**Background**

A farm-machinery distributor wants an electric multirotor drone that sprays crops with water-based products. It sells to spraying contractors, who carry the drone on a pickup, fly it all day with one or two people, and do their own repairs. About 1,500 are needed a year.

**Goals**

- Carry 16 litres of liquid.
- Fly for 0.12 h (7 minutes) from take-off with a full tank, with a hover power of 6.2 kW.
- Empty the tank within 4 minutes, over a swath of at least 4 m.
- Keep enough lift and balance to land if one motor stops with the tank full.
- Change the battery without tools. Replace a motor without soldering.

**Constraints**

- Power comes from 44.4 V packs, to suit the contractors' chargers.
- Nozzles take flat-fan tips with a 15 mm flange.
- In flight, no more than 3.6 m by 1.8 m over the turning blades, and 0.75 m high.
- Packed for the pickup without tools, no more than 1.7 m by 1.1 m.
- No more than 35 kg with battery and empty tank, so that two people can lift it.
- It lands on rough ground; allow 3 g on what it carries.
- It is hosed down after work. Electronics are to be protected to IP65.
- Parts and labour are to stay below 5,000 euros without the battery.
- The maker is a light-metal and plastics shop. No single tool may cost more than 40,000 euros, and final assembly uses hand tools only.

The designer's answer:

**What 16 litres asks of the lift**

The rated mass is 27 kg with battery and empty tank. Adding up the pieces, with aluminium tubes and a harness, gives nearer 31 kg, so I size at 31 + 16 = 47 kg, or 461 N. Rough landings put 3 g on the tank and battery.

**Eight rotors in two rows**

Eight rotors carry 461 / 8 = 58 N each. Six of the same size would carry 77 N, and their torque would rise from 2.1 to 2.8 N·m, above the chosen motor's lasting 2.3. Six larger propellers could share the load. But a regular six with alternating hands balances after a failure only with the opposite rotor stopped too, which leaves 115 N on each of four.

A ring of eight at 830 mm pitch would measure at least 2.78 m both ways, against the 1.8 m limit. Two rows of four measure 3.27 x 1.61 m over 780 mm propellers. The craft flies long side forward, with a nozzle under every rotor, so the whole row's downwash drives the spray.

Four rotors turn each way, and neighbours turn against each other. With an inner front motor dead, thrusts of 80, 0, 81 and 70 N in front and 80, 25, 81 and 45 N behind balance weight, pitch, roll and yaw. A dead outer motor asks 87 N of four others.

**Booms tied by an X**

Each row is a 40 x 1.5 mm boom. Four diagonal arms of the same tube tie the rows against racking. They lie 50 mm above the booms, so that an inner motor stands on each arm's end and a saddle joins it to the boom below.

At full thrust each unit lifts 96 N less 12 N of its own weight. If the arms took no bending, the middle of a boom would carry 84 x (1.093 + 0.263) = 114 N·m, or 68 MPa. 6061-T6 yields at about 240. At the saddle's pin hole, 75 N·m and a notch factor of 3 give 133 MPa; fatigue there has to be worked out. Carbon tube of this section would save about 1.4 kg of 3.2; the cost aim decides for sawn, drilled and anodised aluminium.

One motor mount serves all eight places: 12,000 a year, so it is die-cast in A380, with draft and machining stock on its seats. Saddles, boom caps, fixed fold sockets, leg clamps, rail clamps and 16 identical arm-clamp halves are cast too. The hub's two plates are laser-cut and need no tool.

**Drive and propeller**

Each 780 mm disc has 0.478 m², so air passes it at 7.0 m/s in hover. With a propeller efficiency of 0.65, torque is 58 x 7.0 / 0.65 / 298 rad/s = 2.1 N·m at 2,850 rpm. A bought 83 x 18 mm outrunner gives 2.3 N·m lasting and 3.5 peak. Hover leaves under a tenth on the assumed 0.65, so its heat has to be measured; a taller stator is the remedy. Thrust rises with torque, so the peak gives about 96 N, 1.67 times the weight. Direct drive needs no reducer.

The stator is bonded to a turned base that holds two 6901 bearings; base, bell and shaft are turned to keep the 0.4 mm air gap even.

Blades are moulded in PA6-GF30, one mould for each hand. They pivot so that they fold for transport. At 3,800 rpm each pulls 1.8 kN on its root, which is 1,800 / (10 x 6) = 30 MPa where the bronze bush bears in the nylon. That needs a spin test.

**A fold without tools or play**

The outer motor is 699 mm from the fold and the boom 490 mm above the ground, so the booms can't fold down. They swing inward about a vertical 6 mm pin. At 90 degrees the two booms of one side would meet on one line; stowed at 80 and 100 degrees, they lie side by side. An index plunger holds them there.

In flight the joint carries 84 x 0.699 = 59 N·m. A simple toggle latch would leave the wear of hinge and latch as play at the motor. A hand-turned collar on an M48 x 1.5 thread instead draws a cone over the fixed socket's jaw, with 4 mm of travel for taking up play. Nine turns free it. The swing socket is turned and milled, the collar turned.

**Tank, battery and legs**

The battery lies on a tray over the middle of the tank. Behind the tank, its 6 kg would pull the craft backwards as the liquid ran out. Both hang from two bent 16 x 2 mm rails in rubber-lined clamps. At 3 g, about 26 kg pulls on the four clamps with 765 N. The tank's snout and the pumps lie forward, so I reckon with 230 N on each front clamp and 150 N on each rear one. A rail's front end then bears 201 N, and the rail 201 x 0.28 = 56 N·m: 205 MPa.

The tank is rotationally moulded HDPE with a 3 mm wall; at 1,500 a year and under the tooling limit, a blow mould is hard to justify. Pads and bosses are spin-welded on its unpierced wall. Bent 20 x 2 mm loops form the legs and skids. The pod is moulded in ASA, the pump plate and tray are bent sheet, and flat seals are die-cut.

**Liquid and leads**

Eight 110-015 tips pass 4.7 l/min at 3 bar. Two bought diaphragm pumps of 3.5 l/min feed one side each, through a strainer and a two-channel flow meter.

Power leads run inside the diagonal arms. One set ends in the inner can; the other drops into the boom and passes the fold with the nozzle hose, with three loose turns in the outer boom as slack. A speed controller sits in each can, cooled by the deck under its motor. Hover draws 6.2 kW / 44.4 V = 140 A through a plug rated at 250 A. Flight controller, receivers, radars and camera are bought.

**Building and servicing**

Legs come first, then the tank on its rails, then the centre booms through their clamps. The hub, arms and inner motors are built as one cross and lowered on the booms. Outer booms, pod cover, propellers and battery follow. Leads are threaded before their contacts are housed, because the seals have no slits.

An outer motor comes off after its cover, foam seal and controller, which are screwed, pressed in or plugged. An inner can is shut by its saddle, so the cross must be released and raised first. That stays open: the outer motor's leads need plugs at the saddle.

**Check against the brief**

- **Payload, 16 litres:** not shown. The tank must be full to its roof; there is no air space to spare for shrinkage or a thick wall, so it has to grow.
- **Hover power, 6.2 kW:** to be tested. 8 x 58 x 7.0 / (0.65 x 0.8) gives 6.2 kW.
- **Flight time, 0.12 h:** to be tested. 80% of 977 Wh gives 0.126 h. If propeller and drive together reach only 0.37 instead of 0.52, hover takes 8.8 kW and the time falls to 5.3 minutes. That would take a pack of at least 1.32 kWh.
- **Supply, 44.4 V:** met, with a twelve-cell pack.
- **Emptying time:** met by the tips' rating, 16 / 4.7 = 3.4 minutes of the 4 allowed.
- **Swath, 4 m:** to be tested in the field.
- **One motor lost:** to be tested. Lift and balance are there on paper, with no rotor above 90 N, but 87 N takes 3.2 N·m, above the motor's lasting 2.3, so the craft must land at once.
- **Size in flight:** met, 3.27 x 1.61 m and 0.65 m high, within 3.6 x 1.8 x 0.75 m.
- **Packed size:** met, about 1.50 x 0.96 m of 1.7 x 1.1 m with all blades laid along the booms. A folding can passes the other row's fork by only 3 mm, so boom length and row spacing need a tolerance sum.
- **Mass, 35 kg:** met at the rated 27 kg and at the summed 31 kg; to be weighed.
- **Landing at 3 g:** to be tested. The rails hold on paper, at 205 MPa against 240; the legs' bending is still to be calculated, and the whole gear needs a drop test.
- **Battery without tools:** met, with two straps, one plug and a slide to the rear.
- **Motor without soldering:** met for the outer four. The inner four are to be tested: the outer motors' leads run through their cans and have to be drawn back before the cross can rise.
- **15 mm tips:** met; the flange lies in an 18.4 mm bore, on a lip round a 12.4 mm hole.
- **IP65:** to be tested. Foam, grommets and sealant close the cans and pod, and the boards are lacquered. Pumps, flow meter, terrain radar and battery lie outside, and their makers must confirm IP65.
- **Cost and tool limit:** not costed. Aluminium tube, shared castings, laser-cut plates and the rotational mould serve them. Both need quotes before release.
- **Hand tools in final assembly:** met for the screwed joints, and for blind rivets, driven pins and adhesive; tank welds and pressed motor parts are made beforehand.

Each motor outlet on the distribution board has a 40 A fuse of its own. The battery's fuse has to pass the current of all eight motors, so with that one alone a chafed lead could burn first; and it would stop all eight rotors, where an outlet's fuse stops one. A motor draws 37 A at its peak, and about 17.5 x (87 / 58)^1.5 = 32 A at the 87 N of a landing on seven. At 80 A a lead of 3.3 mm² warms by less than 4 K a second, and the fuse is bought to open within 5 s, so the lead gains less than 20 K. The fuses are soldered in: after a blown one the board is changed whole, as it is only screwed and plugged. Whether they break the short-circuit current of a full pack is to be tested.

design.py (build123d, millimetres) builds the pieces and their assembly, and ends with product, the parts list, where each made piece names the folder of its shop programs. Its other words: bodies: what moves as one, the first standing still; joins: how the copies of a body hold; joints: a tree, each at 0 in the pose drawn; stops: copies that meet at the end of a range; cables: drawn only; order: each copy with the way it comes from, and how far; show: about six seconds of the product at work; yearly: how many are made in a year; spec: the ratings, loads, sizes and flows of such a product; drives: what moves each axis; tools: tool points with their payload; balances: it walks, flies, swims or balances; tolerances: datums, sizes and fits that matter, by piece. Part 1 of 4:

FILE: design.py
"""Eight-rotor crop sprayer: two folding booms tied by an X frame, a tank for 16 litres and a nozzle under each rotor."""

import functools
import itertools
import math

from build123d import *


# ---- Airframe: x along the booms, -y forward
PITCH = 830  # motor to motor, along a row and from row to row
ROW = PITCH / 2
BOOM_Z = 490
TIER = 50  # height of a motor mount; the diagonal arms lie one tier above the booms
HUB_Z = BOOM_Z + TIER
TUBE_D, TUBE_WALL = 40, 1.5
BOND = 0.1  # play on the diameter of a bonded seat
TUBE_PLAY, CLAMP_PLAY = 0.3, 0.2  # drawn tube strays by 0.12 and is a little oval: play of rigid sockets, and of slit ones
KEY_PIN_D, KEY_PIN_L, KEY_HOLE = 4, 6, 4.1  # short solid pins set each tube's roll and place, and shut their holes
LEAD_IN = 0.5
CLEAR = {3: 3.4, 4: 4.5, 5: 5.5}  # clearance holes
TAP_DRILL = {3: 2.5, 4: 3.3, 5: 4.2, 6: 5, 8: 6.8}
DRAFT, CORE_DRAFT, RIB_DRAFT, SEAT_DRAFT = 1, 1.5, 3, 0.6  # outside, on deep cores, on ribs and bosses, in seats
STOCK, SPOT_FACE_D = 0.5, 8  # on the faces of a die casting that are machined; the seat of an M4 head

# ---- Motor mount: origin where the tube's axis meets the motor's, sleeve toward -x
CAN_D, CAN_WALL, CAN_BELT = 96, 2, 13  # it has least draft in the belt of the lamp
DECK_Z, DECK_T = TIER / 2, 3
SEAT_Z, SEAT_W, SEAT_R = 19, 49, 5  # land under the deck that cools the controller
POST_R, POST_D, POST_BLEND, POST_THREAD, POST_DRILL = 42, 7, 2.5, 8.5, 10.5  # screw posts
SHOULDER_X, SLEEVE_BLEND = 49, 3  # where the tube ends in the sleeve
SLEEVE_D, SLEEVE_L, SLEEVE_PIN_X = 45, 60, 91
LUG_W, LUG_L, LUG_DROP, LUG_R, LUG_X, LUG_SCREW_Z = 14, 11, 34, 3, (80, 102), -29.5
SLIT_W, SLIT_L = 3, 52
WAY_D, WAY_FLOOR, WAY_END = 37, -12, 35  # passage from the tube into the can
LAMP_W, LAMP_H, LAMP_BACK = 40, 12, 35
PHASE_AT, PHASE_HOLE, PHASE_SPREAD = (-34, 15.5), 12, 2.3
POWER_LEAD, PHASE_LEAD, THROTTLE_LEAD, MAIN_LEAD, PAYLOAD_LEAD = 4.5, 3.2, 3, 11.5, 5  # over the sheath: 12 AWG, 14 AWG, two cores, 2 AWG, four cores
THERMAL_T, BOARD_BOSS_D = 1, 6  # the board lies on four bosses and squeezes its pad by a fifth
BOARD_SCREW, BOARD_Z, BOARD_T = 19, SEAT_Z - 0.8 * THERMAL_T, 1.6
FEED_PADS, PHASE_PADS, THROTTLE_SOCKET = [(-30, -4), (-30, 4)], [(-13, 30), (0, 30), (13, 30)], (-19, -30)  # on the speed controller
BOARD_HOLE, BULLET_HOLE, BULLET_H, MAIN_HOLE = 3.2, 3.6, 6, 8.4  # for M3, for the contacts of 3.5 mm bullet plugs, and for M8
COVER_D, COVER_T, DRAIN_D, DRAIN_X = 95, 3, 3, 25
CAN_SEAL_T, CAN_SEAL_Z, CAN_SEAL_GRIP = 3, -23.5, 0.7  # a closed-cell floor shuts each can
DROP_PAIR, DROP_THROTTLE = (-1.5, 3.8), (4.6, 0)  # where the outer motor's leads pass the floor of an inner can

# ---- Junction: origin where the boom's axis meets the inner motor's, +x outboard
SADDLE_GAP, SADDLE_WALL, SADDLE_FOOT_D, SADDLE_BAND = 0.5, 2.2, 76, 4  # the saddle narrows from the can's rim to the boom
SADDLE_SEAT_Z, SADDLE_NOTCH_D, SADDLE_WAY_D, SADDLE_PIN_X, SADDLE_DRAIN_Y = 20, 9, 23, 30, 31
BOOM_CAP_L, BOOM_CAP_WALL, BOOM_CAP_FLANGE_T, BOOM_CAP_SCREW, BOOM_CAP_BOSS_D, BOOM_CAP_BOSS_H = 40, 2.5, 4, (14, 26), 8, 7.5
BOOM_CAP_PAD_D, BOOM_CAP_RIB_W = 20, 7  # seat of the nozzle's stalk

# ---- Motor 8318, 36 slots, 40 magnets
PILOT_D, PILOT_H, PILOT_DEPTH = 30, 1.5, 2
FLANGE_D, FLANGE_TOP, MOTOR_PCD = 48, 31, 38
STEP_D, STATOR_BORE, STATOR_Z, BASE_TOP = 34, 32, 32, 49
STATOR_D, STACK, SLOTS, COIL_H, AIR_GAP = 83, 18, 36, 3, 0.4
MAGNETS, MAGNET_T, YOKE_D = 40, 2, 91
SHAFT_D, BEARING_D, BEARING_W, RACE_D, SHOULDER_D = 12, 24, 6, 15.8, 21  # bearing 6901
BEARING_Z = (27, BASE_TOP - BEARING_W)
WAVE_H, BEARING_PRESS = 0.9, 0.01
BELL_D, BELL_Z, BELL_TOP, BELL_T, BELL_RIM_D, BELL_EDGE = 94, 27.5, 57, 3, 86, 1.5
BELL_HUB_D, BELL_HUB_Z = 34, BASE_TOP + WAVE_H
VENTS, VENT_R, VENT_W, VENT_ARC = 6, 34, 10, 28
SHAFT_Z, SHAFT_HEAD_D, SHAFT_HEAD_H, SHAFT_PRESS = 24.5, 16, 2, 0.04
JOURNAL_D = SHAFT_D - 0.01  # a push fit in the bearings, like g6
CLIP_T, CLIP_GROOVE_D, CLIP_GROOVE_W = 1, 11.5, 1.1  # circlip DIN 471

# ---- Propeller
PROP_R, PIVOT_R, PIVOT_D = 390, 28, 6
ROOT_R, ROOT_T, NECK_L, GATE_FLAT = 15, 7, 20, 0.8
BLADE_WALL, BLADE_GROOVE_W, BLADE_GROOVE_PITCH, BLADE_GROOVE_X = 3.4, 1.5, 5, (8, 70)  # narrow grooves cool the root from below
BLADE_BUSH_D, BLADE_BUSH_L = 10, 6  # spreads the blade's pull over its eye
WASHER_D, WASHER_T, BLADE_SPRING_H = 20, 0.8, 0.4  # a wave washer of 1.0 free height sets the friction of each blade
PROP_HUB_T, PROP_CLAMP_T, PROP_HUB_L, PROP_SCREW_Y = 6, 3, 82, 12.5
SPACER_W, SPACER_L, SPACER_R = 25.4, 36, 4
SPACER_H = ROOT_T + 2 * WASHER_T + BLADE_SPRING_H
BLADE_SEAT = -ROOT_T / 2 - WASHER_T  # the hub's face, from the middle of the root
BLADE_Z, PROP_CLAMP_Z = BELL_TOP + PROP_HUB_T - BLADE_SEAT, BELL_TOP + PROP_HUB_T + SPACER_H
BLADE_SWING = 90 + math.degrees((PIVOT_R - ROOT_R - SPACER_W / 2) / (SPACER_L / 2 - SPACER_R))
BLADE_EDGE, BLADE_CAMBER = 0.9, 0.03
# radius, leading edge y and z, trailing edge y and z, thickness
BLADE_ROWS = [(62, 17, 1.2, -18, -3.5, 6.7), (76, 21, 2.5, -25.5, -8.8, 6), (90, 24.2, 3.5, -33, -15, 5.3), (104, 25.8, 4, -36.8, -18, 4.8), (120, 26, 4, -37.3, -17.6, 4.5),
              (140, 24.8, 3.8, -35.3, -14.8, 4.2), (165, 23.2, 3.5, -32.2, -11.5, 4), (192, 21.8, 3.2, -29.5, -9, 3.8), (219, 20.5, 3, -27, -7, 3.7),
              (247, 19.3, 2.7, -24.5, -5.5, 3.5), (276, 18, 2.5, -22, -4.3, 3.2), (305, 16.4, 2.3, -19.3, -3.4, 2.9), (333, 14.5, 2, -16.5, -2.6, 2.6),
              (362, 12.3, 1.7, -13.3, -1.8, 2.3), (PROP_R, 10, 1.4, -10, -1.1, 2)]
BLADE_NECK = (PIVOT_R + NECK_L, ROOT_R, 0, -ROOT_R, 0, ROOT_T, 0)
BLADE_ANGLES = (135, 135, 45, 45, 45, 45, 135, 135)
SPINS = (-1, 1, -1, 1, 1, -1, 1, -1)

# ---- Fold: origin in the joint face, +x outboard
FOLD_X, FOLD_ANGLE = 546, 100  # a folding motor can passes the other row's fork by 3
STOW_ANGLES = (FOLD_ANGLE, 180 - FOLD_ANGLE)  # two booms of a side come to lie beside each other
HINGE_Y, KNUCKLE_R, FORK_H, TONGUE_H, HINGE_PIN_D = 31, 8, 40, 18, 6
BUSH_D, BUSH_L, BUSH_FLANGE_D, BUSH_FLANGE_T = 8, 6, 12, 1
FORK_GAP, FORK_Y, FORK_R = TONGUE_H + 2 * BUSH_FLANGE_T + 0.2, 22, 3.5
KNUCKLE_L = 17.5
FORK_FLOOR = KNUCKLE_R * math.sin(math.radians(FOLD_ANGLE)) - KNUCKLE_L * math.cos(math.radians(FOLD_ANGLE))  # the folded stop
LATCH_R, LATCH_THREAD, LATCH_PITCH, LATCH_PIN, LATCH_TRAVEL = 11, 8, 1, 5, 5  # an index plunger on the fork holds the folded boom
LATCH_Y, FORK_END = HINGE_Y + LATCH_R, HINGE_Y + LATCH_R + LATCH_THREAD / 2 + 2
SOCKET_D, SOCKET_L, SOCKET_FLANGE, SOCKET_FLOOR, FOLD_WAY_D, FOLD_WAY_R = 46, 54, 17.5, 3, 32, 2  # the flange backs the folded stop
FORK_BLEND, TONGUE_BLEND, FORK_SEAT_Y, FORK_SEAT_W = 4, 6.5, 24.5, 10
CHEEK_POCKET, CHEEK_POCKET_AT = (25, 4.8, 12.5), (33, 15)  # cores the fork's cheeks from behind
JAW_D, JAW_TIP_D, JAW_L, CONE_L, JAW_Y = 51, 48.6, 30, 12, -6
JAW_FLAT, JAW_FLAT_ANGLE = 23, 62  # two flats leave the cone to bear within 45 degrees of the jaw's middle
NOSE_D, NOSE_L = 40, 32
LOCK_D, LOCK_PITCH, LOCK_END, LOCK_TURNS, OFF_TURNS = 48, 1.5, 56, 9, 16  # thread M48 x 1.5; turns that free the jaw, and the collar
TAIL_D, TAIL_END, SEAL_X, SEAL_D, SEAL_CORD, SEAL_W = 45, 92, 84, 43, 1.5, 2
COLLAR_D, COLLAR_BORE, COLLAR_RELIEF_D, COLLAR_RELIEF = 55, 45.5, 48.6, (54, 60)
COLLAR_TAKE_UP = 4  # the collar can run on so far while its cone takes up the play of thread, hinge and jaw
COLLAR_MOUTH, COLLAR_THREAD_START = KNUCKLE_L + COLLAR_TAKE_UP, JAW_L + COLLAR_TAKE_UP
GRIP_FLUTE_D, COLLAR_FLUTES, COLLAR_FLUTE_DEPTH, COLLAR_FLUTE_START = 12, 12, 1.2, 38
CROSS_PIN_D, CROSS_PIN_L, CROSS_PIN_X, TAIL_PIN_X = 4, 44, -32, 70
GRIP_T, GRIP_D = 3, TUBE_D - 2 * TUBE_WALL + 0.6  # rubber plugs in the tubes
LANE_Y, LANE_GAP, LANE_Z = 7.4, 4.8, (1, 8, -7.5)  # the power pair, the throttle lead and the hose pass the cross pin on the hinge side
CLIP_PIN_D, CLIP_PIN_T, PIN_HEAD_D, PIN_HEAD_H, PIN_END = 5, 0.7, 10, 2, 3  # E-clip DIN 6799

# ---- Tubes
CENTRE_BOOM_L = 2 * (FOLD_X - SOCKET_FLOOR)
OUTER_BOOM_L = 1.5 * PITCH - SHOULDER_X - FOLD_X - NOSE_L - SOCKET_FLOOR
ARM_L = 472
ARM_START = ROW * math.sqrt(2) - SHOULDER_X - ARM_L
ARM_PLUG_X, PLUG_PAIR, PLUG_THROTTLE, BOOM_PLUG_PAIR = 16, 7.8, (3.2, 9), (4, -3.2)
WIRE_HOLE_D, HOSE_IN_X, HOSE_OUT = 16, 340, 150
SPLITTER_X, SPLITTER_ENDS, SPLITTER_SPREAD, SPLITTER_DROP, SPLITTER_D = 260, (-42, 10), 10, 7, 11

# ---- Hub and pod: origin on the crossing of the arms
POD_CORNERS, POD_R, POD_WAIST_R, POD_DRAFT = [(128, 40), (138, 94), (72, 160)], 30, 200, 2  # the cover's rim; insets are measured from it
CLAMP_R, CLAMP_T, CLAMP_H, CLAMP_BOLT, CLAMP_GAP = (75, 115), 13, 24, 25, 0.5
CLAMP_WALL, CLAMP_POST_D = 2.5, 8.5
PLATE_T, PLATE_INSET, PLATE_EYE_D, PLATE_WINDOW, PLATE_WINDOW_Y = 2, 20, 128, (76, 48, 12), 104  # aluminium plates
POD_SCREW, CLINCH_HOLE, STANDOFF_HOLE = (74, 116), 5.4, 4.2
SHELL_INSET, SHELL_WALL, SHELL_FLOOR, SHELL_Z, SHELL_TOP, SHELL_R = 4.5, 2.5, 3, -33, 24, 8
GASKET_T, GASKET_W, ARM_SEAL_T, ARM_SEAL_R, FOAM_FITTED = 3, 5, 1.5, (152, 162), 2 / 3  # foam is squeezed by a third
DOME = [(0, 15, 0), (0.6, 22, 3), (2.6, 28, 5), (7, 31.5, 5.5), (17, 35.5, 4), (36, 41, 1.2), (60, 45.5, 0), (92, 48.5, 0)]  # inset, height, and its rise over an arm
DOME_T, DOME_RIM, DOME_RINGS, DOME_STEP, SEAL_RIB_W = 2.2, 12, 14, 16, 2
ARCH_W, ARCH_TOP, FLARE_W, FLARE_OUT = 80, 23, 104, 4  # the rim flares into an arch over each arm
PANEL, PANEL_Y, PANEL_Z, PANEL_TOP, PANEL_CROWN_R = (140, 132, 26), 6, 40, 52.5, 650
POD_BOSS_D, POD_SCREW_SEAT, POD_SCREW_WELL = 12.5, 29, 8.5
LEAD_HOLE, LEAD_AT, POD_DRAIN_Y = 10, (24, 104), -104
GLAND_D, GLAND_X, GLAND_Z, GLAND_H = 20, 18, -7, 27  # the battery's leads leave by the rear wall
SENSOR_W, SENSOR_H, SENSOR_Z = 106, 14, 6
EYE_D, EYE_Z, HEADLAMP_X = 14, -13, 36
PDB_W, PDB_FLAT, PDB_POST, PDB_Z, PDB_T = 116, 46, 34, -6, 2.4
OUTLET_R, OUTLET_NOSE, OUTLET_Y, OUTLET_PITCH = 38, 15.4, 8.6, 7.2  # two XT60 sockets face each arm
MAIN_PADS, PAYLOAD_PADS, AVIONICS_SOCKET, LAMP_SOCKETS = [(13, 18), (-13, 18)], (46, 0), (-48, 0), [(-8, -45), (8, -45)]
MAIN_LUG_W, MAIN_LUG_T, MAIN_LUG_L, MAIN_LUG_D, MAIN_WASHER_T = 16, 2.4, 31, 10.6, 2  # tube lugs 35 mm2 x M8 under the board, plus first
MOTOR_FUSE, MOTOR_FUSES = (3.1, 10.1, 3.1), [(6 * n - 21, -4) for n in range(8)]  # one for each motor outlet, in a row under the flight controller
DAMPER_H, CONTROLLER, RECEIVER, RECEIVER_X = 18, (50, 34, 16), (32, 46, 14), 90
AERIAL_X, AERIAL_Z, AERIAL_HUB_D, AERIAL_HUB_H, AERIAL_THREAD = 203, 51, 34, 14, 8
AERIAL_INSERT_HOLE = 8.75  # the 9 mm insert is melted in
STRUT_W, STRUT_WALL, STRUT_Z, STRUT_KNEE_X, STRUT_KNEE_R = 14, 2.5, -12, 182, 16  # a channel, open below for the aerials' leads
STRUT_FOOT, STRUT_SCREW, STRUT_SEAT, STRUT_WAY_D = (3, 38, 0), (13.5, -8), (6.7, 3.4), 5  # the foot's thickness, width and top; its holes

# ---- Landing gear
LEG_D, RAIL_D, GEAR_WALL, LEG_BEND_R, RAIL_BEND_R = 20, 16, 2, 80, 65  # T6 tube takes bends of four diameters
LEG_X, LEG_OUT, LEG_TOP, KNEE_Z = 152, 26, -22, 296
SKID_X, SKID_Y = 386, 352
RAIL_DROP, RAIL_END, RAIL_KNEE_Y, RAIL_FLAT_Y, RAIL_Z = -38, -8, 325, 200, 367
LEG_CLAMP_T, LEG_RING_D, LEG_SOCKET_Z, LEG_CLAMP_FRONT = 26, 47, -62, 25
GEAR_SOCKET_WALL, LEG_WEB_T, LEG_RIB_T, LEG_BOSS_D = 2.5, 5, 4, 9
PINCH_Y, PINCH_END, PINCH_H, PINCH_W, PINCH_SLIT = 29, 34, 16, 10, 2
LEG_BOLT_Z, RAIL_BOLT_Y = -46, 9
BRACE_KNEE_X, BRACE_TOP_X, BRACE_Z = 255, 75, 98
SKID_RIVET_D, SKID_RIVET_HOLE = 4.8, 4.9  # from above, where the brace's pull doesn't stress the skid
BRACE_SOCKET_L, BRACE_COPE, BRACE_BORE_L, BRACE_BOLT = 56, 11, 34, 17
HOOK_R, HOOK_L, HOOK_CORNER = 14, 16, 10  # the socket's head lies over the skid

# ---- Tank: height, width, length, corner radius; the snout's height and reach
TANK_WALL, TANK_R, SNOUT_R = 3, 16, 10
TANK_ROWS = [(193, 240, 220, 50), (250, 384, 300, 60), (310, 410, 332, 65), (343, 372, 318, 50)]  # 16 litres fill it to the roof
GROOVE_Y, GROOVE_R, GROOVE_FLOOR = 85, 26, ((191, 250), (184, 343))  # two grooves in each flank; x and z of their floor
SNOUT_W, SNOUT_BACK, SNOUT_ROWS = 126, 20, [(226, 160), (322, 364), (343, 364)]
TANK_Z, TANK_TOP = TANK_ROWS[0][0], TANK_ROWS[-1][0]
FILLER_Y, FILLER_HOLE = -296, 78
NECK_FLANGE_D, NECK_FLANGE_T, NECK_D, NECK_PITCH, NECK_BORE, NECK_H, NECK_RELIEF = 98, 16, 84, 3, 72, 41, 25
CAP_D, CAP_H, CAP_T, CAP_RELIEF, CAP_VENT, SCREEN_D, SCREEN_T = 96, 24, 3, 6, 6, 75, 1.5
CAP_RIBS, CAP_RIB_W, CAP_BAND, CAP_RECESS_D = 32, 2.4, 3, NECK_D + 1
FLAT_SEAL_T, FLAT_SEAL_FITTED = 2, 1.6  # rubber seals of cap, ports and nozzles
PORT_HOLE, PORT_FLANGE_D, PORT_H, PORT_THREAD, PORT_PITCH = 28, 42, 12, 20.955, 1.814  # G1/2
PORTS = [(0, 40), (62, 40)]  # strainer and float switch; the strainer's bowl comes off behind the brace
TANK_PAD_D, TANK_BOSS_D, TANK_PAD_H, INSERT_D, INSERT_L, INSERT_HOLE = 46, 30, 12, 6, 8, 10  # blind blocks, welded on the unpierced wall
HANGER_Y, HANGER_SPREAD, PLATE_SCREWS = 110, 15, (70, (-20, -84))
RAIL_CLAMP_W, RAIL_CLAMP_T, RAIL_CLAMP_H, RAIL_SLOT_R = 42, 12, 24, 3
RAIL_RUBBER, RAIL_SLOT, RAIL_LIP = 2.4, RAIL_D + 4, 3  # the rubber round the rail is squeezed to 2, and its lips keep it in the clamp
TIE_Y, HOSE_OFFSET = 250, 14.5  # the hoses are tied beside the rails
SHEET_T, SHEET_R = 2, 2  # 5052 brackets
PUMP_PLATE_Z = TANK_Z - TANK_PAD_H - SHEET_T
PUMP_PLATE_W, PUMP_PLATE_Y, HANGER_W, HANGER_BACK, SHELF_Z, SHELF_FRONT = 280, (-146, -6), 104, -165, 140, -222
PUMP_WINDOW, PUMP_WINDOW_Y = (104, 84, 12), -70
PUMP_X, PUMP_Y, PUMP_Z, PUMP_FEET = 111, -120, 146, (17, (-100, -54))
PUMP_HEAD, PUMP_SWITCH, PUMP_MOTOR, PUMP_PORT = (40, 30), (28, 16), (42, 66), 36
FILTER_PORT, PORT_FACE = (7.5, -38, -11), TANK_Z - PORT_H - FLAT_SEAL_FITTED
FEED_HOSE, ROW_HOSE, NOZZLE_HOSE = 10, 8, 6
METER, METER_SCREW_X, METER_SCREW_Z, METER_PORTS, METER_WAY = (100, 40, 68), 30, 160, (14, 34, 52), (14, 164)
RADAR, RADAR_Y, RADAR_SCREW = (126, 56, 18), -196, (42, -214)
BATTERY, TRAY_WALL_H, TRAY_SIDE_L, TRAY_TAB_W, TRAY_PLAY, MAT_T = (190, 190, 96), 22, 84, 110, 1.5, 4
TRAY_FLOOR, EAR_ROOT, EAR_W = 184, (86, 64), 40  # four ears carry the battery to the hangers, past the soft top of the tank
TRAY_WINDOW, TRAY_WINDOW_AT = (50, 50, 10), (35, 35)
PLUG, PLUG_IN, PLUG_DROP = (44, 36, 20), 18, 20
TRAY_Z = TANK_TOP + TANK_PAD_H
BATTERY_Z = TRAY_Z + SHEET_T + MAT_T
STRAP_X, STRAP_W, STRAP_T = 78, 20, 0.9

# ---- Nozzle stalk: heights from its seat
STALK_ROOT_D, STALK_ROOT_TIP_D, STALK_ROOT_L, STALK_FLANGE, STALK_SCREW_Y = 19, 16.5, 76, (44, 25, 4), 14.5
STALK_D, STALK_WALL, STALK_L, STALK_GRIP = 12, 1, 124, 13
INLET_X, INLET_Z, INLET_D, INLET_THREAD = -12, -39, 11, 6  # a level port and an elbow give the slanted inlet
ELBOW_ANGLE, ELBOW_STEM, ELBOW_L = 45, 7, 24
NOZZLE_Z = -STALK_ROOT_L + STALK_GRIP - STALK_L  # where the stalk ends in the nozzle body
NOZZLE_FACE, NOZZLE_THREAD, NOZZLE_PITCH = -36, 18, 1.5
NOZZLE_CAP_D, NOZZLE_CAP_H, NOZZLE_CAP_LIP, NOZZLE_CAP_RIBS = 28, 16, 2.5, 12
TIP_D, TIP_FLANGE_D, TIP_FLANGE_T = 12, 15, 3

UP, DOWN = (Align.CENTER, Align.CENTER, Align.MIN), (Align.CENTER, Align.CENTER, Align.MAX)
PX, PY, PZ, NX, NY, NZ = (1, 0, 0), (0, 1, 0), (0, 0, 1), (-1, 0, 0), (0, -1, 0), (0, 0, -1)


# ---------------------------------------------------------------- features that many pieces share
def rod(at, way, d, length, mode=Mode.ADD):
    with Locations(Plane(at, z_dir=way)):
        Cylinder(d / 2, length, align=UP, mode=mode)


def hole(at, way, d, depth):
    rod(at, way, d, depth, Mode.SUBTRACT)


def lean(depth, draft=DRAFT):
    return depth * math.tan(math.radians(draft))


def boss(at, way, d, length, draft=RIB_DRAFT, mode=Mode.ADD):
    """A drafted boss or core pin; d is the diameter at its tip, which lies at that length."""
    with Locations(Plane(at, z_dir=way)):
        Cone(d / 2 + lean(length, draft), d / 2, length, align=UP, mode=mode)


def countersink(at, way, d, mouth):
    with Locations(Plane(at, z_dir=way)):
        Cone(mouth / 2, d / 2, (mouth - d) / 2, align=UP, mode=Mode.SUBTRACT)


def tapped(at, way, d, thread, drilled):
    hole(at, way, d, thread)
    hole(at, way, TAP_DRILL[d], drilled)


def flute_centres(count, d, depth):
    return polar((d + GRIP_FLUTE_D) / 2 - depth, count)


def grip_flutes(count, d, depth, start, length):
    """Along z, round a grip of diameter d."""
    for x, y in flute_centres(count, d, depth):
        hole((x, y, start), PZ, GRIP_FLUTE_D, length)


def half_section(*corners):
    """The section of a turned piece from its corners (diameter, z)."""
    with BuildSketch(Plane.XZ, mode=Mode.PRIVATE) as section:
        with BuildLine():
            Polyline([(d / 2, z) for d, z in corners], close=True)
        make_face()
    return section.sketch


def turned(*profile):
    with BuildPart(mode=Mode.PRIVATE) as part:
        revolve(half_section(*profile))
    return part.part


def polar(r, count, start=0):
    return [(r * math.cos(a), r * math.sin(a)) for a in (math.radians(start + 360 * k / count) for k in range(count))]


def corners(x, y):
    return [(-x, -y), (x, -y), (-x, y), (x, y)]


def bent_tube(points, d, radius):
    with BuildPart() as tube:
        with BuildLine() as path:
            FilletPolyline(points, radius=radius)
        with BuildSketch(Plane(points[0], z_dir=Vector(points[1]) - Vector(points[0]))):
            Circle(d / 2)
            Circle(d / 2 - GEAR_WALL, mode=Mode.SUBTRACT)
        sweep(path=path.wire())
    return tube.part


# ---------------------------------------------------------------- motor mount and junction
def can_pocket(rise=0):
    """The room in a can between its four screw posts, so far above the rim."""
    less, inside = lean(rise), CAN_D / 2 - CAN_WALL - lean(rise, CORE_DRAFT)
    with BuildSketch(mode=Mode.PRIVATE) as pocket:
        Circle(inside)
        with PolarLocations(POST_R + POST_D, 4):
            SlotCenterToCenter(2 * POST_D, POST_D + 2 * less, mode=Mode.SUBTRACT)
        fillet(pocket.vertices().filter_by(lambda v: abs(math.hypot(v.X, v.Y) - inside) < 0.01), POST_BLEND - less)
    return pocket.sketch


@functools.cache
def can_room():
    """What the die's core forms: the pocket, less the land and the bosses for the speed controller."""
    depth, land = TIER - DECK_T, DECK_Z - DECK_T - SEAT_Z
    with BuildPart(mode=Mode.PRIVATE) as room:
        loft([Pos(0, 0, rise - TIER / 2) * can_pocket(rise) for rise in (-STOCK, depth)], ruled=True)
        fillet(room.faces().sort_by(Axis.Z)[-1].edges(), 1)
        with BuildSketch(Plane.XY.offset(SEAT_Z)):
            RectangleRounded(SEAT_W, SEAT_W, SEAT_R)
        extrude(amount=land, taper=-10 * RIB_DRAFT, mode=Mode.SUBTRACT)
        for x, y in corners(BOARD_SCREW, BOARD_SCREW):
            boss((x, y, SEAT_Z), NZ, BOARD_BOSS_D, SEAT_Z - BOARD_Z, mode=Mode.SUBTRACT)
    return room.part


def tapered_slot(width, height, x, start, end):
    """Along x from start to end; it has that size at x, and narrows toward its end."""
    with BuildPart(mode=Mode.PRIVATE) as core:
        for at in (start, end):
            more = 2 * lean((x - at) * math.copysign(1, end - start), CORE_DRAFT)
            with BuildSketch(Plane.YZ.offset(at)):
                SlotOverall(width + more, height + more)
        loft(ruled=True)
    return core.part


def mount_cores():
    """What the die's two slides form: the tube's seat with the cable way, and the lamp's window."""
    with BuildPart(mode=Mode.PRIVATE) as seat:
        boss((-SHOULDER_X - SLEEVE_L - STOCK, 0, 0), PX, TUBE_D + CLAMP_PLAY - STOCK - 2 * lean(SLEEVE_L), SLEEVE_L + STOCK, DRAFT)
        with BuildSketch(Plane.YZ.offset(-SHOULDER_X)):
            Circle(WAY_D / 2)
            split(bisect_by=Plane.XZ.offset(-WAY_FLOOR), keep=Keep.BOTTOM)
        extrude(amount=SHOULDER_X - WAY_END, taper=CORE_DRAFT)
    return seat.part, tapered_slot(LAMP_W, LAMP_H, math.sqrt((CAN_D / 2 - CAN_WALL) ** 2 - (LAMP_W / 2) ** 2), CAN_D, LAMP_BACK)


def can_across(z):
    return CAN_D - 2 * lean(min(abs(z), CAN_BELT)) - 2 * lean(max(abs(z) - CAN_BELT, 0), CORE_DRAFT)


@functools.cache
def mount_casting():
    """The die parts on the tube's axis."""
    high, end = TIER / 2 + STOCK, SHOULDER_X + SLEEVE_L + STOCK
    with BuildPart(mode=Mode.PRIVATE) as mount:
        revolve(half_section((0, -high), *[(can_across(z), z) for z in (-high, -CAN_BELT, 0, CAN_BELT, high)], (0, high)).rotate(Axis.Z, 180))
        rod((-end, 0, 0), PX, SLEEVE_D, end)
        fillet(mount.edges(Select.LAST).filter_by(GeomType.BSPLINE), SLEEVE_BLEND)
        for x in LUG_X:
            with BuildPart() as lug:
                with BuildSketch(Plane.XY.offset(-LUG_DROP)):
                    with Locations((-x, STOCK / 2)):
                        Rectangle(LUG_L, LUG_W + STOCK)
                extrude(amount=LUG_DROP - TUBE_D / 2 + 2, taper=-CORE_DRAFT)
                fillet(lug.edges().filter_by(Axis.Y).group_by(Axis.Z)[0], LUG_R)
        with BuildSketch(Plane.XY.offset(-SLEEVE_D / 2 - 0.1)):  # the gap between the lugs
            with Locations((-end, 0)):
                Rectangle(2 * SLIT_L, SLIT_W)
        extrude(amount=-LUG_DROP, taper=-CORE_DRAFT, mode=Mode.SUBTRACT)
        add([can_room(), *mount_cores()], mode=Mode.SUBTRACT)
    return mount.part


def make_motor_mount():
    end, bore = -SHOULDER_X - SLEEVE_L, TUBE_D + CLAMP_PLAY
    with BuildPart() as mount:
        add(mount_casting())
        for side in (-1, 1):  # rim and deck are faced
            hole((0, 0, side * TIER / 2), (0, 0, side), CAN_D, 2 * STOCK)
        chamfer(mount.faces().sort_by(Axis.Z)[-1].outer_wire().edges(), LEAD_IN)
        split(bisect_by=Plane.YZ.offset(end))
        hole((end, 0, 0), PX, bore, SLEEVE_L)
        countersink((end, 0, 0), PX, bore, bore + 2 * LEAD_IN)
        hole((-SLEEVE_PIN_X, 0, 0), PZ, KEY_PIN_D, SLEEVE_D)
        with BuildSketch():
            with Locations((end, 0)):
                SlotOverall(2 * SLIT_L, SLIT_W)
        extrude(amount=-LUG_DROP, mode=Mode.SUBTRACT)
        for x in LUG_X:
            with Locations((-x, LUG_W / 2, -TIER / 2)):
                Box(2 * LUG_L, LUG_W, LUG_DROP, align=(Align.CENTER, Align.MIN, Align.MAX), mode=Mode.SUBTRACT)  # the screw's seat
            hole((-x, 0, LUG_SCREW_Z), PY, CLEAR[4], LUG_W)
            hole((-x, 0, LUG_SCREW_Z), NY, 4, LUG_W)
        for x, y in polar(POST_R, 4):
            tapped((x, y, -TIER / 2), PZ, 4, POST_THREAD, POST_DRILL)
        hole((0, 0, DECK_Z), NZ, PILOT_D, PILOT_DEPTH)
        countersink((0, 0, DECK_Z), NZ, PILOT_D, PILOT_D + 2 * LEAD_IN)
        for x, y in polar(MOTOR_PCD / 2, 4):
            hole((x, y, SEAT_Z), PZ, CLEAR[4], TIER)
            countersink((x, y, SEAT_Z), PZ, CLEAR[4], 9)
        for x, y in corners(BOARD_SCREW, BOARD_SCREW):
            hole((x, y, BOARD_Z), PZ, 3, TIER)
        hole((*PHASE_AT, SEAT_Z), PZ, PHASE_HOLE, TIER)
    return mount.part


def make_mount_cover():
    with BuildPart() as cover:
        with BuildSketch():
            Circle(COVER_D / 2)
            with Locations(polar(POST_R, 4)):
                Circle(CLEAR[4] / 2, mode=Mode.SUBTRACT)
            with Locations((0, -STALK_SCREW_Y), (0, STALK_SCREW_Y)):
                Circle(3 / 2, mode=Mode.SUBTRACT)
            with Locations((DRAIN_X, 0)):
                Circle(DRAIN_D / 2, mode=Mode.SUBTRACT)
        extrude(amount=COVER_T)
    return cover.part


def pierce(spots, d):
    with Locations(spots):
        Circle(d / 2, mode=Mode.SUBTRACT)


def can_seal_outline():
    return offset(can_pocket(), CAN_SEAL_GRIP, mode=Mode.PRIVATE)


def make_can_seal():
    with BuildPart() as seal:
        extrude(can_seal_outline(), amount=CAN_SEAL_T)
    return seal.part


def make_junction_seal():  # lets the outer motor's leads down into the boom
    x, y = DROP_PAIR
    with BuildPart() as seal:
        with BuildSketch():
            add(can_seal_outline(), rotation=45)
            pierce([(x, -y), (x, y)], POWER_LEAD)
            pierce([DROP_THROTTLE], THROTTLE_LEAD)
        extrude(amount=CAN_SEAL_T)
    return seal.part


def boom_shell(wall, length=CAN_D, mode=Mode.ADD):
    rod((-length, 0, 0), PX, TUBE_D + 2 * wall, 2 * length, mode)


@functools.cache
def saddle_room():
    """What the die's core forms: the bowl between the tunnel for the boom and the screws' bosses."""
    top, floor, wall = TIER / 2 + STOCK, SADDLE_GAP / 2 + SADDLE_WALL, 2 * SADDLE_WALL
    with BuildPart(mode=Mode.PRIVATE) as room:
        revolve(half_section((0, floor), (SADDLE_FOOT_D + 1.5 - wall, floor), (COVER_D - wall - 0.6, TIER / 2 - SADDLE_BAND), (COVER_D - wall, top), (0, top)))
        fillet(room.faces().sort_by(Axis.Z)[0].edges(), 1.5)
        boom_shell(SADDLE_WALL, mode=Mode.SUBTRACT)
        with BuildSketch(Plane.XY.offset(top)):
            with PolarLocations(POST_R + SADDLE_NOTCH_D, 4, 45):
                SlotCenterToCenter(2 * SADDLE_NOTCH_D, SADDLE_NOTCH_D + wall)
        extrude(amount=-top, taper=-RIB_DRAFT, mode=Mode.SUBTRACT)
        for x, y in corners(*BOOM_CAP_SCREW):
            boss((x, y, 0), PZ, BOOM_CAP_BOSS_D, BOOM_CAP_BOSS_H, mode=Mode.SUBTRACT)
        boss((-SADDLE_PIN_X, 0, TUBE_D / 2), PZ, 2 * KEY_PIN_D, CLAMP_H - TUBE_D / 2, mode=Mode.SUBTRACT)
        boss((0, 0, top), NZ, SADDLE_WAY_D, top / 2)
        boom_shell(0, mode=Mode.SUBTRACT)
    return room.part


@functools.cache
def saddle_casting():
    top, low = TIER / 2 + STOCK, SADDLE_GAP / 2
    with BuildPart(mode=Mode.PRIVATE) as saddle:
        revolve(half_section((0, low), (SADDLE_FOOT_D, low), (COVER_D - 2 * lean(SADDLE_BAND + STOCK, RIB_DRAFT), TIER / 2 - SADDLE_BAND), (COVER_D, top), (0, top)))
        boom_shell(0, mode=Mode.SUBTRACT)
        with BuildSketch(Plane.XY.offset(SADDLE_SEAT_Z)):  # notches for the can's screws
            with PolarLocations(POST_R + SADDLE_NOTCH_D, 4, 45):
                SlotCenterToCenter(2 * SADDLE_NOTCH_D, SADDLE_NOTCH_D)
        extrude(amount=-SADDLE_SEAT_Z, taper=-RIB_DRAFT, mode=Mode.SUBTRACT)
        add(saddle_room(), mode=Mode.SUBTRACT)
    return saddle.part


def make_boom_saddle():
    """Shuts an inner motor's can from below, and sits on the centre boom."""
    with BuildPart() as saddle:
        add(saddle_casting())
        split(bisect_by=Plane.XY.offset(TIER / 2), keep=Keep.BOTTOM)
        for x, y in polar(POST_R, 4, 45):
            hole((x, y, 0), PZ, CLEAR[4], TIER)
        for x, y in corners(*BOOM_CAP_SCREW):
            hole((x, y, 0), PZ, 4, BOOM_CAP_BOSS_H)
        for side in (-1, 1):
            hole((0, side * SADDLE_DRAIN_Y, 0), PZ, DRAIN_D, BOOM_CAP_BOSS_H)
        hole((-SADDLE_PIN_X, 0, 0), PZ, KEY_PIN_D, TIER)
    return saddle.part


@functools.cache
def boom_cap_casting():
    """It lies below its joint face."""
    joint, (_, y) = -SADDLE_GAP / 2, BOOM_CAP_SCREW
    with BuildPart(mode=Mode.PRIVATE) as cap:
        boom_shell(BOOM_CAP_WALL)
        with BuildSketch(Plane.XY.offset(joint)):
            Rectangle(BOOM_CAP_L - 1, CAN_D)
        extrude(amount=-TIER, taper=CORE_DRAFT, mode=Mode.INTERSECT)
        with BuildSketch(Plane.XY.offset(joint)):
            RectangleRounded(BOOM_CAP_L, 2 * y + 10, 4)
        extrude(amount=-BOOM_CAP_FLANGE_T, taper=RIB_DRAFT)
        with BuildSketch(Plane.XY.offset(-TIER / 2)) as pad:
            Circle(BOOM_CAP_PAD_D / 2)
            for turn in (-45, 45):
                SlotCenterToCenter(2 * STALK_SCREW_Y, BOOM_CAP_RIB_W, rotation=turn)
        extrude(amount=TIER / 4, taper=-RIB_DRAFT)
        boom_shell(0, mode=Mode.SUBTRACT)
    return cap.part


def make_boom_cap():
    """Clamps the centre boom into the saddle. The stalk goes on either pair of its four threads, to stand along the diagonal."""
    with BuildPart() as cap:
        add(boom_cap_casting())
        for x, y in corners(*BOOM_CAP_SCREW):
            hole((x, y, 0), NZ, CLEAR[4], TIER)
        for x, y in polar(STALK_SCREW_Y, 4, 45):
            hole((x, y, 0), NZ, 3, TIER)
    return cap.part


def make_lamp_lens():
    with BuildPart() as lens:
        with BuildSketch(Plane.YZ):
            SlotOverall(LAMP_W - 2 * BOND, LAMP_H - 2 * BOND)
            Rectangle(LAMP_W - 2 * GATE_FLAT, LAMP_H, mode=Mode.INTERSECT)  # room for the gate's scar
        extrude(amount=CAN_D)
        Cylinder(CAN_D / 2 + 0.5, TIER, mode=Mode.INTERSECT)
        Cylinder(CAN_D / 2 - CAN_WALL, TIER, mode=Mode.SUBTRACT)
    return lens.part


def speed_controller_outline():
    with BuildSketch(mode=Mode.PRIVATE) as outline:
        Circle(CAN_D / 2 - CAN_WALL - 2)
        with Locations(polar(POST_R + 3, 4)):
            Circle(POST_D + POST_BLEND, mode=Mode.SUBTRACT)
        with Locations((PHASE_AT[0] - 3, PHASE_AT[1])):
            Circle(PHASE_HOLE / 2 + 3, mode=Mode.SUBTRACT)  # the motor's leads pass here
    return outline.sketch


def make_speed_controller():  # hangs under the deck with its parts downward
    with BuildPart() as board:
        extrude(mirror(speed_controller_outline(), Plane.XZ, mode=Mode.PRIVATE), amount=BOARD_T, dir=PZ)
        for x, y in corners(BOARD_SCREW, BOARD_SCREW):
            hole((x, y, 0), PZ, BOARD_HOLE, BOARD_T)
        for x, y in FEED_PADS + PHASE_PADS:
            hole((x, -y, 0), PZ, BULLET_HOLE, BOARD_T)
    return board.part


def make_thermal_pad():
    with BuildPart() as pad:
        with BuildSketch():
            Rectangle(SEAT_W, SEAT_W)
            with Locations(corners(SEAT_W / 2, SEAT_W / 2)):  # room for the board's bosses
                RectangleRounded(*[SEAT_W - 2 * BOARD_SCREW + BOARD_BOSS_D + 1] * 2, BOARD_BOSS_D / 2, mode=Mode.SUBTRACT)
        extrude(amount=THERMAL_T)
    return pad.part


# ---------------------------------------------------------------- motor and propeller
def make_motor_base():
    low, seat, bore, c = DECK_Z - PILOT_H, STATOR_BORE - BOND / 2, BEARING_D - BEARING_PRESS, LEAD_IN
    with BuildPart() as base:
        revolve(half_section(
            (bore + 2 * c, low), (PILOT_D - 0.05 - 2 * c, low), (PILOT_D - 0.05, low + c), (PILOT_D - 0.05, DECK_Z), (FLANGE_D, DECK_Z),
            (FLANGE_D, FLANGE_TOP), (STEP_D, FLANGE_TOP), (STEP_D, STATOR_Z), (seat, STATOR_Z), (seat, BASE_TOP - c), (seat - 2 * c, BASE_TOP),
            (bore + 2 * c, BASE_TOP), (bore, BASE_TOP - c), (bore, BEARING_Z[1]), (SHOULDER_D, BEARING_Z[1]),
            (SHOULDER_D, BEARING_Z[0] + BEARING_W), (bore, BEARING_Z[0] + BEARING_W), (bore, low + c)))
        for x, y in polar(MOTOR_PCD / 2, 4):
            hole((x, y, DECK_Z), PZ, 4, FLANGE_TOP - DECK_Z)
    return base.part


def make_motor_bell():
    bore, under, ledge, c = YOKE_D + BOND / 2, BELL_TOP - BELL_T, BELL_HUB_Z, LEAD_IN
    with BuildPart() as bell:
        revolve(half_section(
            (SHAFT_D, BELL_HUB_Z), (BELL_HUB_D, BELL_HUB_Z), (BELL_HUB_D, under), (BELL_RIM_D, under), (BELL_RIM_D, ledge), (bore, ledge),
            (bore, BELL_Z + c), (bore + 2 * c, BELL_Z), (BELL_D, BELL_Z), (BELL_D, BELL_TOP - BELL_EDGE), (BELL_D - 2 * BELL_EDGE, BELL_TOP),
            (SHAFT_D + 2 * c, BELL_TOP), (SHAFT_D, BELL_TOP - c)))
        with BuildSketch(Plane.XY.offset(under)):
            for k in range(VENTS):
                with BuildLine(mode=Mode.PRIVATE) as middle:
                    CenterArc((0, 0), VENT_R, 360 * k / VENTS - VENT_ARC / 2, VENT_ARC)
                SlotArc(middle.wire(), VENT_W)
        extrude(amount=BELL_T, mode=Mode.SUBTRACT)
        for y in (-PROP_SCREW_Y, PROP_SCREW_Y):
            hole((0, y, BELL_HUB_Z), PZ, 4, TIER)
    return bell.part


def make_motor_shaft():
    top, head, tight, c = BELL_TOP + SHAFT_HEAD_H, SHAFT_HEAD_D - 0.05, SHAFT_D + SHAFT_PRESS, LEAD_IN
    groove = BEARING_Z[0] - CLIP_T
    with BuildPart() as shaft:
        revolve(half_section(
            (0, SHAFT_Z), (JOURNAL_D - 2 * c, SHAFT_Z), (JOURNAL_D, SHAFT_Z + c), (JOURNAL_D, groove), (CLIP_GROOVE_D, groove),
            (CLIP_GROOVE_D, groove + CLIP_GROOVE_W), (JOURNAL_D, groove + CLIP_GROOVE_W), (JOURNAL_D, BELL_HUB_Z), (tight, BELL_HUB_Z + c),
            (tight, BELL_TOP), (head, BELL_TOP), (head, top - c), (head - 2 * c, top), (0, top)))
    return shaft.part


def propeller_outline():
    with BuildSketch(mode=Mode.PRIVATE) as outline:
        SlotOverall(PROP_HUB_L, SPACER_L)
    return outline.sketch


def make_propeller_hub():
    with BuildPart() as hub:
        extrude(propeller_outline(), amount=PROP_HUB_T)
        with BuildSketch():
            RectangleRounded(SPACER_W, SPACER_L, SPACER_R)  # the blades fold until they meet this spacer
        extrude(amount=PROP_HUB_T + SPACER_H)
        hole((0, 0, 0), PZ, SHAFT_HEAD_D, SHAFT_HEAD_H + 0.5)
        countersink((0, 0, 0), PZ, SHAFT_HEAD_D, SHAFT_HEAD_D + 2 * LEAD_IN)
        for side in (-1, 1):
            hole((side * PIVOT_R, 0, 0), PZ, 5, PROP_HUB_T)
            hole((0, side * PROP_SCREW_Y, 0), PZ, CLEAR[4], PROP_HUB_T + SPACER_H)
    return hub.part


def make_propeller_clamp():
    with BuildPart() as clamp:
        extrude(propeller_outline(), amount=PROP_CLAMP_T)
        for side in (-1, 1):
            hole((side * PIVOT_R, 0, 0), PZ, PIVOT_D + 0.1, PROP_CLAMP_T)
            hole((0, side * PROP_SCREW_Y, 0), PZ, CLEAR[4], PROP_CLAMP_T)
    return clamp.part


def blade_section(hand, r, lead_y, lead_z, trail_y, trail_z, thick, camber=BLADE_CAMBER):
    """A cambered aerofoil with a narrow land at both edges; with no camber, the flat neck."""
    def point(s, side):
        full = 2.6 * math.sqrt(s) * (1 - s) if camber else (4 * s * (1 - s)) ** 0.25
        z = lead_z + (trail_z - lead_z) * s + 4 * camber * (lead_y - trail_y) * s * (1 - s)
        return Vector(r - PIVOT_R, hand * (lead_y + (trail_y - lead_y) * s), z + side * (BLADE_EDGE + (thick - BLADE_EDGE) * full) / 2)
    steps = (0, 0.04, 0.14, 0.32, 0.55, 0.8, 1)
    if camber:
        upper, lower = (Edge.make_spline([point(s, side) for s in steps], parameters=list(steps)) for side in (1, -1))
    else:
        upper, lower = (Edge.make_line((r - PIVOT_R, hand * lead_y, side * thick / 2), (r - PIVOT_R, hand * trail_y, side * thick / 2)) for side in (1, -1))
    return Face(Wire([upper, Edge.make_line(upper @ 1, lower @ 1), lower, Edge.make_line(lower @ 0, upper @ 0)]))


def blade_skin(hand):
    with BuildPart() as wing:
        with BuildSketch():
            Circle(ROOT_R)
            Rectangle(NECK_L, 2 * ROOT_R, align=(Align.MIN, Align.CENTER))
            split(bisect_by=Plane.YZ.offset(GATE_FLAT - ROOT_R))  # the gate's scar stays clear of the hub
        extrude(amount=ROOT_T / 2, both=True)
        loft([blade_section(hand, *row) for row in (BLADE_NECK, BLADE_ROWS[0])], ruled=True)
        loft([blade_section(hand, *row) for row in BLADE_ROWS])
    return wing.part


def blade_grooves(skin):
    """They run with the pull, round the eye and along the neck; their floors lie one wall below the upper face."""
    (start, end), ring = BLADE_GROOVE_X, 2 * BLADE_GROOVE_PITCH
    with BuildPart(mode=Mode.PRIVATE) as grooves:
        with BuildSketch(Plane.XY.offset(ROOT_T / 2)):
            with BuildLine(mode=Mode.PRIVATE) as horseshoe:
                Line((end, ring), (0, ring))
                CenterArc((0, 0), ring, 90, 180)
                Line((0, -ring), (end, -ring))
            SlotArc(horseshoe.wire(), BLADE_GROOVE_W)
            with Locations([((start + end) / 2, k * BLADE_GROOVE_PITCH) for k in (-1, 0, 1)]):
                SlotCenterToCenter(end - start, BLADE_GROOVE_W)
        extrude(amount=-3 * ROOT_T, taper=-DRAFT / 2)
        add(Pos(0, 0, -BLADE_WALL) * skin, mode=Mode.INTERSECT)
    return grooves.part


def blade(hand):
    """The root bears 1.8 kN at full speed."""
    skin = blade_skin(hand)
    with BuildPart() as wing:
        add(skin)
        add(blade_grooves(skin), mode=Mode.SUBTRACT)
        hole((0, 0, -ROOT_T), PZ, BLADE_BUSH_D, 2 * ROOT_T)
    return wing.part


def make_blade_ccw():
    return blade(1)


def make_blade_cw():
    return blade(-1)


# ---------------------------------------------------------------- tubes and folds
def boom_tube(start, length):
    with BuildSketch(Plane.YZ.offset(start), mode=Mode.PRIVATE) as ring:
        Circle(TUBE_D / 2)
        Circle(TUBE_D / 2 - TUBE_WALL, mode=Mode.SUBTRACT)
    extrude(ring.sketch, amount=length)


def make_centre_boom():
    """The hoses' holes lie on the neutral axis, the others where the boom is pressed in flight, and the leads' within the junction's clamp"""
    with BuildPart() as boom:
        boom_tube(-CENTRE_BOOM_L / 2, CENTRE_BOOM_L)
        for side in (-1, 1):
            hole((side * (FOLD_X + CROSS_PIN_X), 0, -TUBE_D), PZ, CROSS_PIN_D, 2 * TUBE_D)
            hole((side * (ROW - SADDLE_PIN_X), 0, 0), PZ, KEY_HOLE, TUBE_D)
            hole((side * ROW, 0, 0), PZ, WIRE_HOLE_D, TUBE_D)
            hole((side * HOSE_IN_X, 0, 0), NY, WIRE_HOLE_D, TUBE_D)
    return boom.part


def make_outer_boom():
    with BuildPart() as boom:
        boom_tube(0, OUTER_BOOM_L)
        hole((TAIL_PIN_X - NOSE_L - SOCKET_FLOOR, 0, -TUBE_D), PZ, KEY_PIN_D, 2 * TUBE_D)
        hole((OUTER_BOOM_L + SHOULDER_X - SLEEVE_PIN_X, 0, 0), PZ, KEY_PIN_D, TUBE_D)
        hole((OUTER_BOOM_L + SHOULDER_X - HOSE_OUT, 0, 0), NZ, WIRE_HOLE_D, TUBE_D)
    return boom.part


def make_diagonal_arm():
    with BuildPart() as arm:
        boom_tube(0, ARM_L)
        hole((CLAMP_R[0] - ARM_START, 0, 0), PZ, KEY_HOLE, TUBE_D)
        hole((ARM_L + SHOULDER_X - SLEEVE_PIN_X, 0, 0), PZ, KEY_PIN_D, TUBE_D)
    return arm.part


def make_cable_grip():  # holds the leads off the edges of the fold and takes its pull
    power, throttle, hose = LANE_Z
    with BuildPart() as grip:
        with BuildSketch():
            Circle(GRIP_D / 2)
            with Locations((LANE_Y, power)):
                SlotCenterToCenter(LANE_GAP, POWER_LEAD, mode=Mode.SUBTRACT)
            pierce([(LANE_Y, throttle)], THROTTLE_LEAD)
            pierce([(LANE_Y, hose)], NOZZLE_HOSE)
            pierce(polar(GRIP_D / 2, 2, 90), 2 * DRAIN_D)  # the centre boom drains here
        extrude(amount=GRIP_T)
    return grip.part


def make_arm_plug():  # shuts a diagonal arm toward the pod
    y, z = PLUG_THROTTLE
    with BuildPart() as plug:
        with BuildSketch():
            Circle(GRIP_D / 2)
            for side in (-1, 1):
                pierce([(side * OUTLET_Y + pole * PLUG_PAIR / 2, 0) for pole in (-1, 1)], POWER_LEAD)
            pierce([(-y, z), (y, z)], THROTTLE_LEAD)
        extrude(amount=GRIP_T)
    return plug.part


def make_boom_plug():  # shuts an outer boom toward its can
    y, z = BOOM_PLUG_PAIR
    with BuildPart() as plug:
        with BuildSketch():
            Circle(GRIP_D / 2)
            pierce([(-y, z), (y, z)], POWER_LEAD)
            pierce([(-PLUG_THROTTLE[0], PLUG_THROTTLE[1])], THROTTLE_LEAD)
        extrude(amount=GRIP_T)
    return plug.part

def lugged_circle(d, reach, height, blend):
    """A circle with a lug toward the hinge."""
    with BuildSketch(mode=Mode.PRIVATE) as outline:
        Circle(d / 2)
        Rectangle(reach, height, align=(Align.MIN, Align.CENTER))
        fillet(outline.vertices().filter_by(lambda v: 1 < v.X < d / 2 and abs(v.Y) > 1), blend)
    return outline.sketch


def tongue_outline():
    return lugged_circle(NOSE_D, HINGE_Y + KNUCKLE_R, TONGUE_H, TONGUE_BLEND)


def way_mouth(socket):
    """The edge of the cable way in the joint face."""
    return socket.edges().filter_by(GeomType.CIRCLE).filter_by(lambda e: abs(e.radius - FOLD_WAY_D / 2) < 0.5 and e.arc_center.length < 0.01)


def latch_holes():
    """(mouth, way) in the tongue: one angle in each face, as left and right use the socket either way up."""
    return [((LATCH_R * math.sin(a), HINGE_Y + LATCH_R * math.cos(a), side * TONGUE_H / 2), (0, 0, -side)) for a, side in zip(map(math.radians, STOW_ANGLES), (1, -1))]


def fork_gap(less=0):
    with BuildSketch(Plane.YZ.offset(-FORK_FLOOR), mode=Mode.PRIVATE) as gap:
        with Locations((FORK_Y + less, 0)):
            RectangleRounded(FORK_H, FORK_GAP - 2 * less, FORK_R, align=(Align.MIN, Align.CENTER))
    return gap.sketch


def fork_cores(side):
    """What a slide forms in one cheek: pilots for the hinge pin and the latch."""
    with BuildPart(mode=Mode.PRIVATE) as pins:
        for y, d in ((HINGE_Y, HINGE_PIN_D - 1.6), (LATCH_Y, LATCH_THREAD - LATCH_PITCH - 1.4)):
            boss((0, y, side * (FORK_H / 2 + 2)), (0, 0, -side), d, (FORK_H - FORK_GAP) / 2 + 4, CORE_DRAFT)
    return pins.part


def cheek_pockets():
    (length, width, depth), (y, z) = CHEEK_POCKET, CHEEK_POCKET_AT
    with BuildPart(mode=Mode.PRIVATE) as pockets:
        with BuildSketch(Plane.YZ.offset(-SOCKET_FLANGE)):
            with Locations((y, -z), (y, z)):
                SlotOverall(length, width)
        extrude(amount=depth, taper=RIB_DRAFT)
    return pockets.part


@functools.cache
def socket_casting():
    """The die parts at the back of the flange."""
    def across(x):
        return JAW_D + 2 * lean(JAW_L - CONE_L - x)
    cheeks, bore = FORK_H + STOCK + 2 * lean(KNUCKLE_R), TUBE_D + TUBE_PLAY - STOCK
    with BuildPart(mode=Mode.PRIVATE) as knuckle:
        with BuildSketch(Plane.YZ):
            with Locations((HINGE_Y, 0)):
                Rectangle(FORK_END, cheeks)
        extrude(amount=KNUCKLE_R + 1, taper=DRAFT)
        with BuildSketch():
            SlotCenterPoint((0, (HINGE_Y - KNUCKLE_R + FORK_END) / 2), (0, HINGE_Y), 2 * KNUCKLE_R)
        extrude(amount=FORK_H, both=True, mode=Mode.INTERSECT)
    with BuildPart(mode=Mode.PRIVATE) as socket:
        revolve(half_section((NOSE_D - 1.6, 0), (across(0), 0), (across(JAW_L), JAW_L), (NOSE_D - 0.4, JAW_L)).rotate(Axis.Y, 90), Axis.X)
        split(bisect_by=Plane((0, JAW_Y, 0), z_dir=(-lean(1, CORE_DRAFT), -1, 0)))  # the jaw that the collar grips
        loft([Plane.YZ.offset(x) * lugged_circle(across(x), FORK_END - lean(x), cheeks - 2 * lean(x), FORK_BLEND) for x in (-SOCKET_FLANGE, 0)], ruled=True)
        add(knuckle.part)
        boss((-SOCKET_FLANGE, 0, 0), NX, SOCKET_D - 0.6, SOCKET_L - SOCKET_FLANGE, DRAFT)
        extrude(fork_gap(STOCK + 0.3), amount=KNUCKLE_R + FORK_FLOOR, taper=-CORE_DRAFT, mode=Mode.SUBTRACT)
        boss((-SOCKET_L, 0, 0), PX, bore - 2 * lean(SOCKET_L), SOCKET_L - SOCKET_FLOOR, DRAFT, Mode.SUBTRACT)
        boss((0, 0, 0), NX, FOLD_WAY_D, SOCKET_FLOOR, mode=Mode.SUBTRACT)
        fillet(way_mouth(socket), FOLD_WAY_R)
        add([cheek_pockets(), fork_cores(-1), fork_cores(1)], mode=Mode.SUBTRACT)
    return socket.part


def make_fixed_socket():
    bore = TUBE_D + TUBE_PLAY
    with BuildPart() as socket:
        add(socket_casting())
        hole((0, 0, 0), PX, NOSE_D + BOND, JAW_L)
        revolve(half_section((JAW_D, JAW_L - CONE_L), (COLLAR_D, JAW_L - CONE_L), (COLLAR_D, JAW_L), (JAW_TIP_D, JAW_L)).rotate(Axis.Y, 90), Axis.X, mode=Mode.SUBTRACT)
        with BuildSketch(Plane.YZ.offset(JAW_L)):
            with PolarLocations(JAW_FLAT, 2, 180 - JAW_FLAT_ANGLE, 2 * JAW_FLAT_ANGLE, endpoint=True):
                Rectangle(JAW_D, JAW_D, align=(Align.MIN, Align.CENTER))
        extrude(amount=-CONE_L - 1, mode=Mode.SUBTRACT)
        with BuildSketch(Plane.YZ.offset(KNUCKLE_R)):  # seats for the pin's head, its clip and the latch
            with Locations([(FORK_END, side * (FORK_H + FORK_SEAT_W) / 2) for side in (-1, 1)]):
                SlotCenterToCenter(2 * (FORK_END - FORK_SEAT_Y), FORK_SEAT_W)
        extrude(amount=-SOCKET_L, mode=Mode.SUBTRACT)
        extrude(fork_gap(), amount=JAW_L, mode=Mode.SUBTRACT)
        with BuildSketch(Plane.XZ.offset(-FORK_Y)):  # lead-in for the tongue
            with Locations([(KNUCKLE_R, side * FORK_GAP / 2) for side in (-1, 1)]):
                RegularPolygon(LEAD_IN, 4)
        extrude(amount=-FORK_H, mode=Mode.SUBTRACT)
        hole((-SOCKET_L, 0, 0), PX, bore, SOCKET_L - SOCKET_FLOOR)
        countersink((-SOCKET_L, 0, 0), PX, bore, bore + 2 * LEAD_IN)
        hole((0, HINGE_Y, -FORK_H), PZ, HINGE_PIN_D, 2 * FORK_H)
        hole((0, LATCH_Y, -FORK_H), PZ, LATCH_THREAD, 2 * FORK_H)
        hole((CROSS_PIN_X, 0, -TUBE_D), PZ, CROSS_PIN_D, 2 * TUBE_D)
    return socket.part


def make_swing_socket():
    bore, floor, c = TUBE_D + TUBE_PLAY, NOSE_L + SOCKET_FLOOR, LEAD_IN
    with BuildPart() as socket:
        revolve(half_section(
            (FOLD_WAY_D, 0), (NOSE_D, 0), (NOSE_D, NOSE_L), (LOCK_D, NOSE_L), (LOCK_D, LOCK_END - 1.5), (TAIL_D, LOCK_END), (TAIL_D, SEAL_X - SEAL_W / 2),
            (SEAL_D, SEAL_X - SEAL_W / 2), (SEAL_D, SEAL_X + SEAL_W / 2), (TAIL_D, SEAL_X + SEAL_W / 2), (TAIL_D, TAIL_END - c), (TAIL_D - 2 * c, TAIL_END),
            (bore + 2 * c, TAIL_END), (bore, TAIL_END - c), (bore, floor), (FOLD_WAY_D, floor)).rotate(Axis.Y, 90), Axis.X)
        extrude(Plane.YZ * tongue_outline(), amount=KNUCKLE_L)
        rod((0, HINGE_Y, -TONGUE_H / 2), PZ, 2 * KNUCKLE_R, TONGUE_H)
        hole((0, 0, 0), PX, FOLD_WAY_D, floor)
        fillet(way_mouth(socket), FOLD_WAY_R)
        hole((0, HINGE_Y, -TONGUE_H), PZ, BUSH_D, 2 * TONGUE_H)
        for mouth, down in latch_holes():
            hole(mouth, down, LATCH_PIN + BOND, LATCH_TRAVEL)
        hole((TAIL_PIN_X, 0, -TUBE_D), PZ, KEY_PIN_D, 2 * TUBE_D)
    return socket.part


def make_lock_collar():
    mouth, (r0, r1) = COLLAR_MOUTH, COLLAR_RELIEF
    mouth_d = JAW_TIP_D + (JAW_D - JAW_TIP_D) * (JAW_L - mouth) / CONE_L
    with BuildPart() as collar:
        revolve(half_section(
            (mouth_d, mouth), (COLLAR_D - 1, mouth), (COLLAR_D, mouth + 0.5), (COLLAR_D, TAIL_END - 5), (COLLAR_D - 5, TAIL_END), (COLLAR_BORE + 1, TAIL_END),
            (COLLAR_BORE, TAIL_END - 0.5), (COLLAR_BORE, r1), (COLLAR_RELIEF_D, r1), (COLLAR_RELIEF_D, r0), (LOCK_D, r0), (LOCK_D, COLLAR_THREAD_START),
            (JAW_TIP_D, COLLAR_THREAD_START), (JAW_TIP_D, JAW_L)))
        grip_flutes(COLLAR_FLUTES, COLLAR_D, COLLAR_FLUTE_DEPTH, COLLAR_FLUTE_START, TAIL_END)
    return collar.part
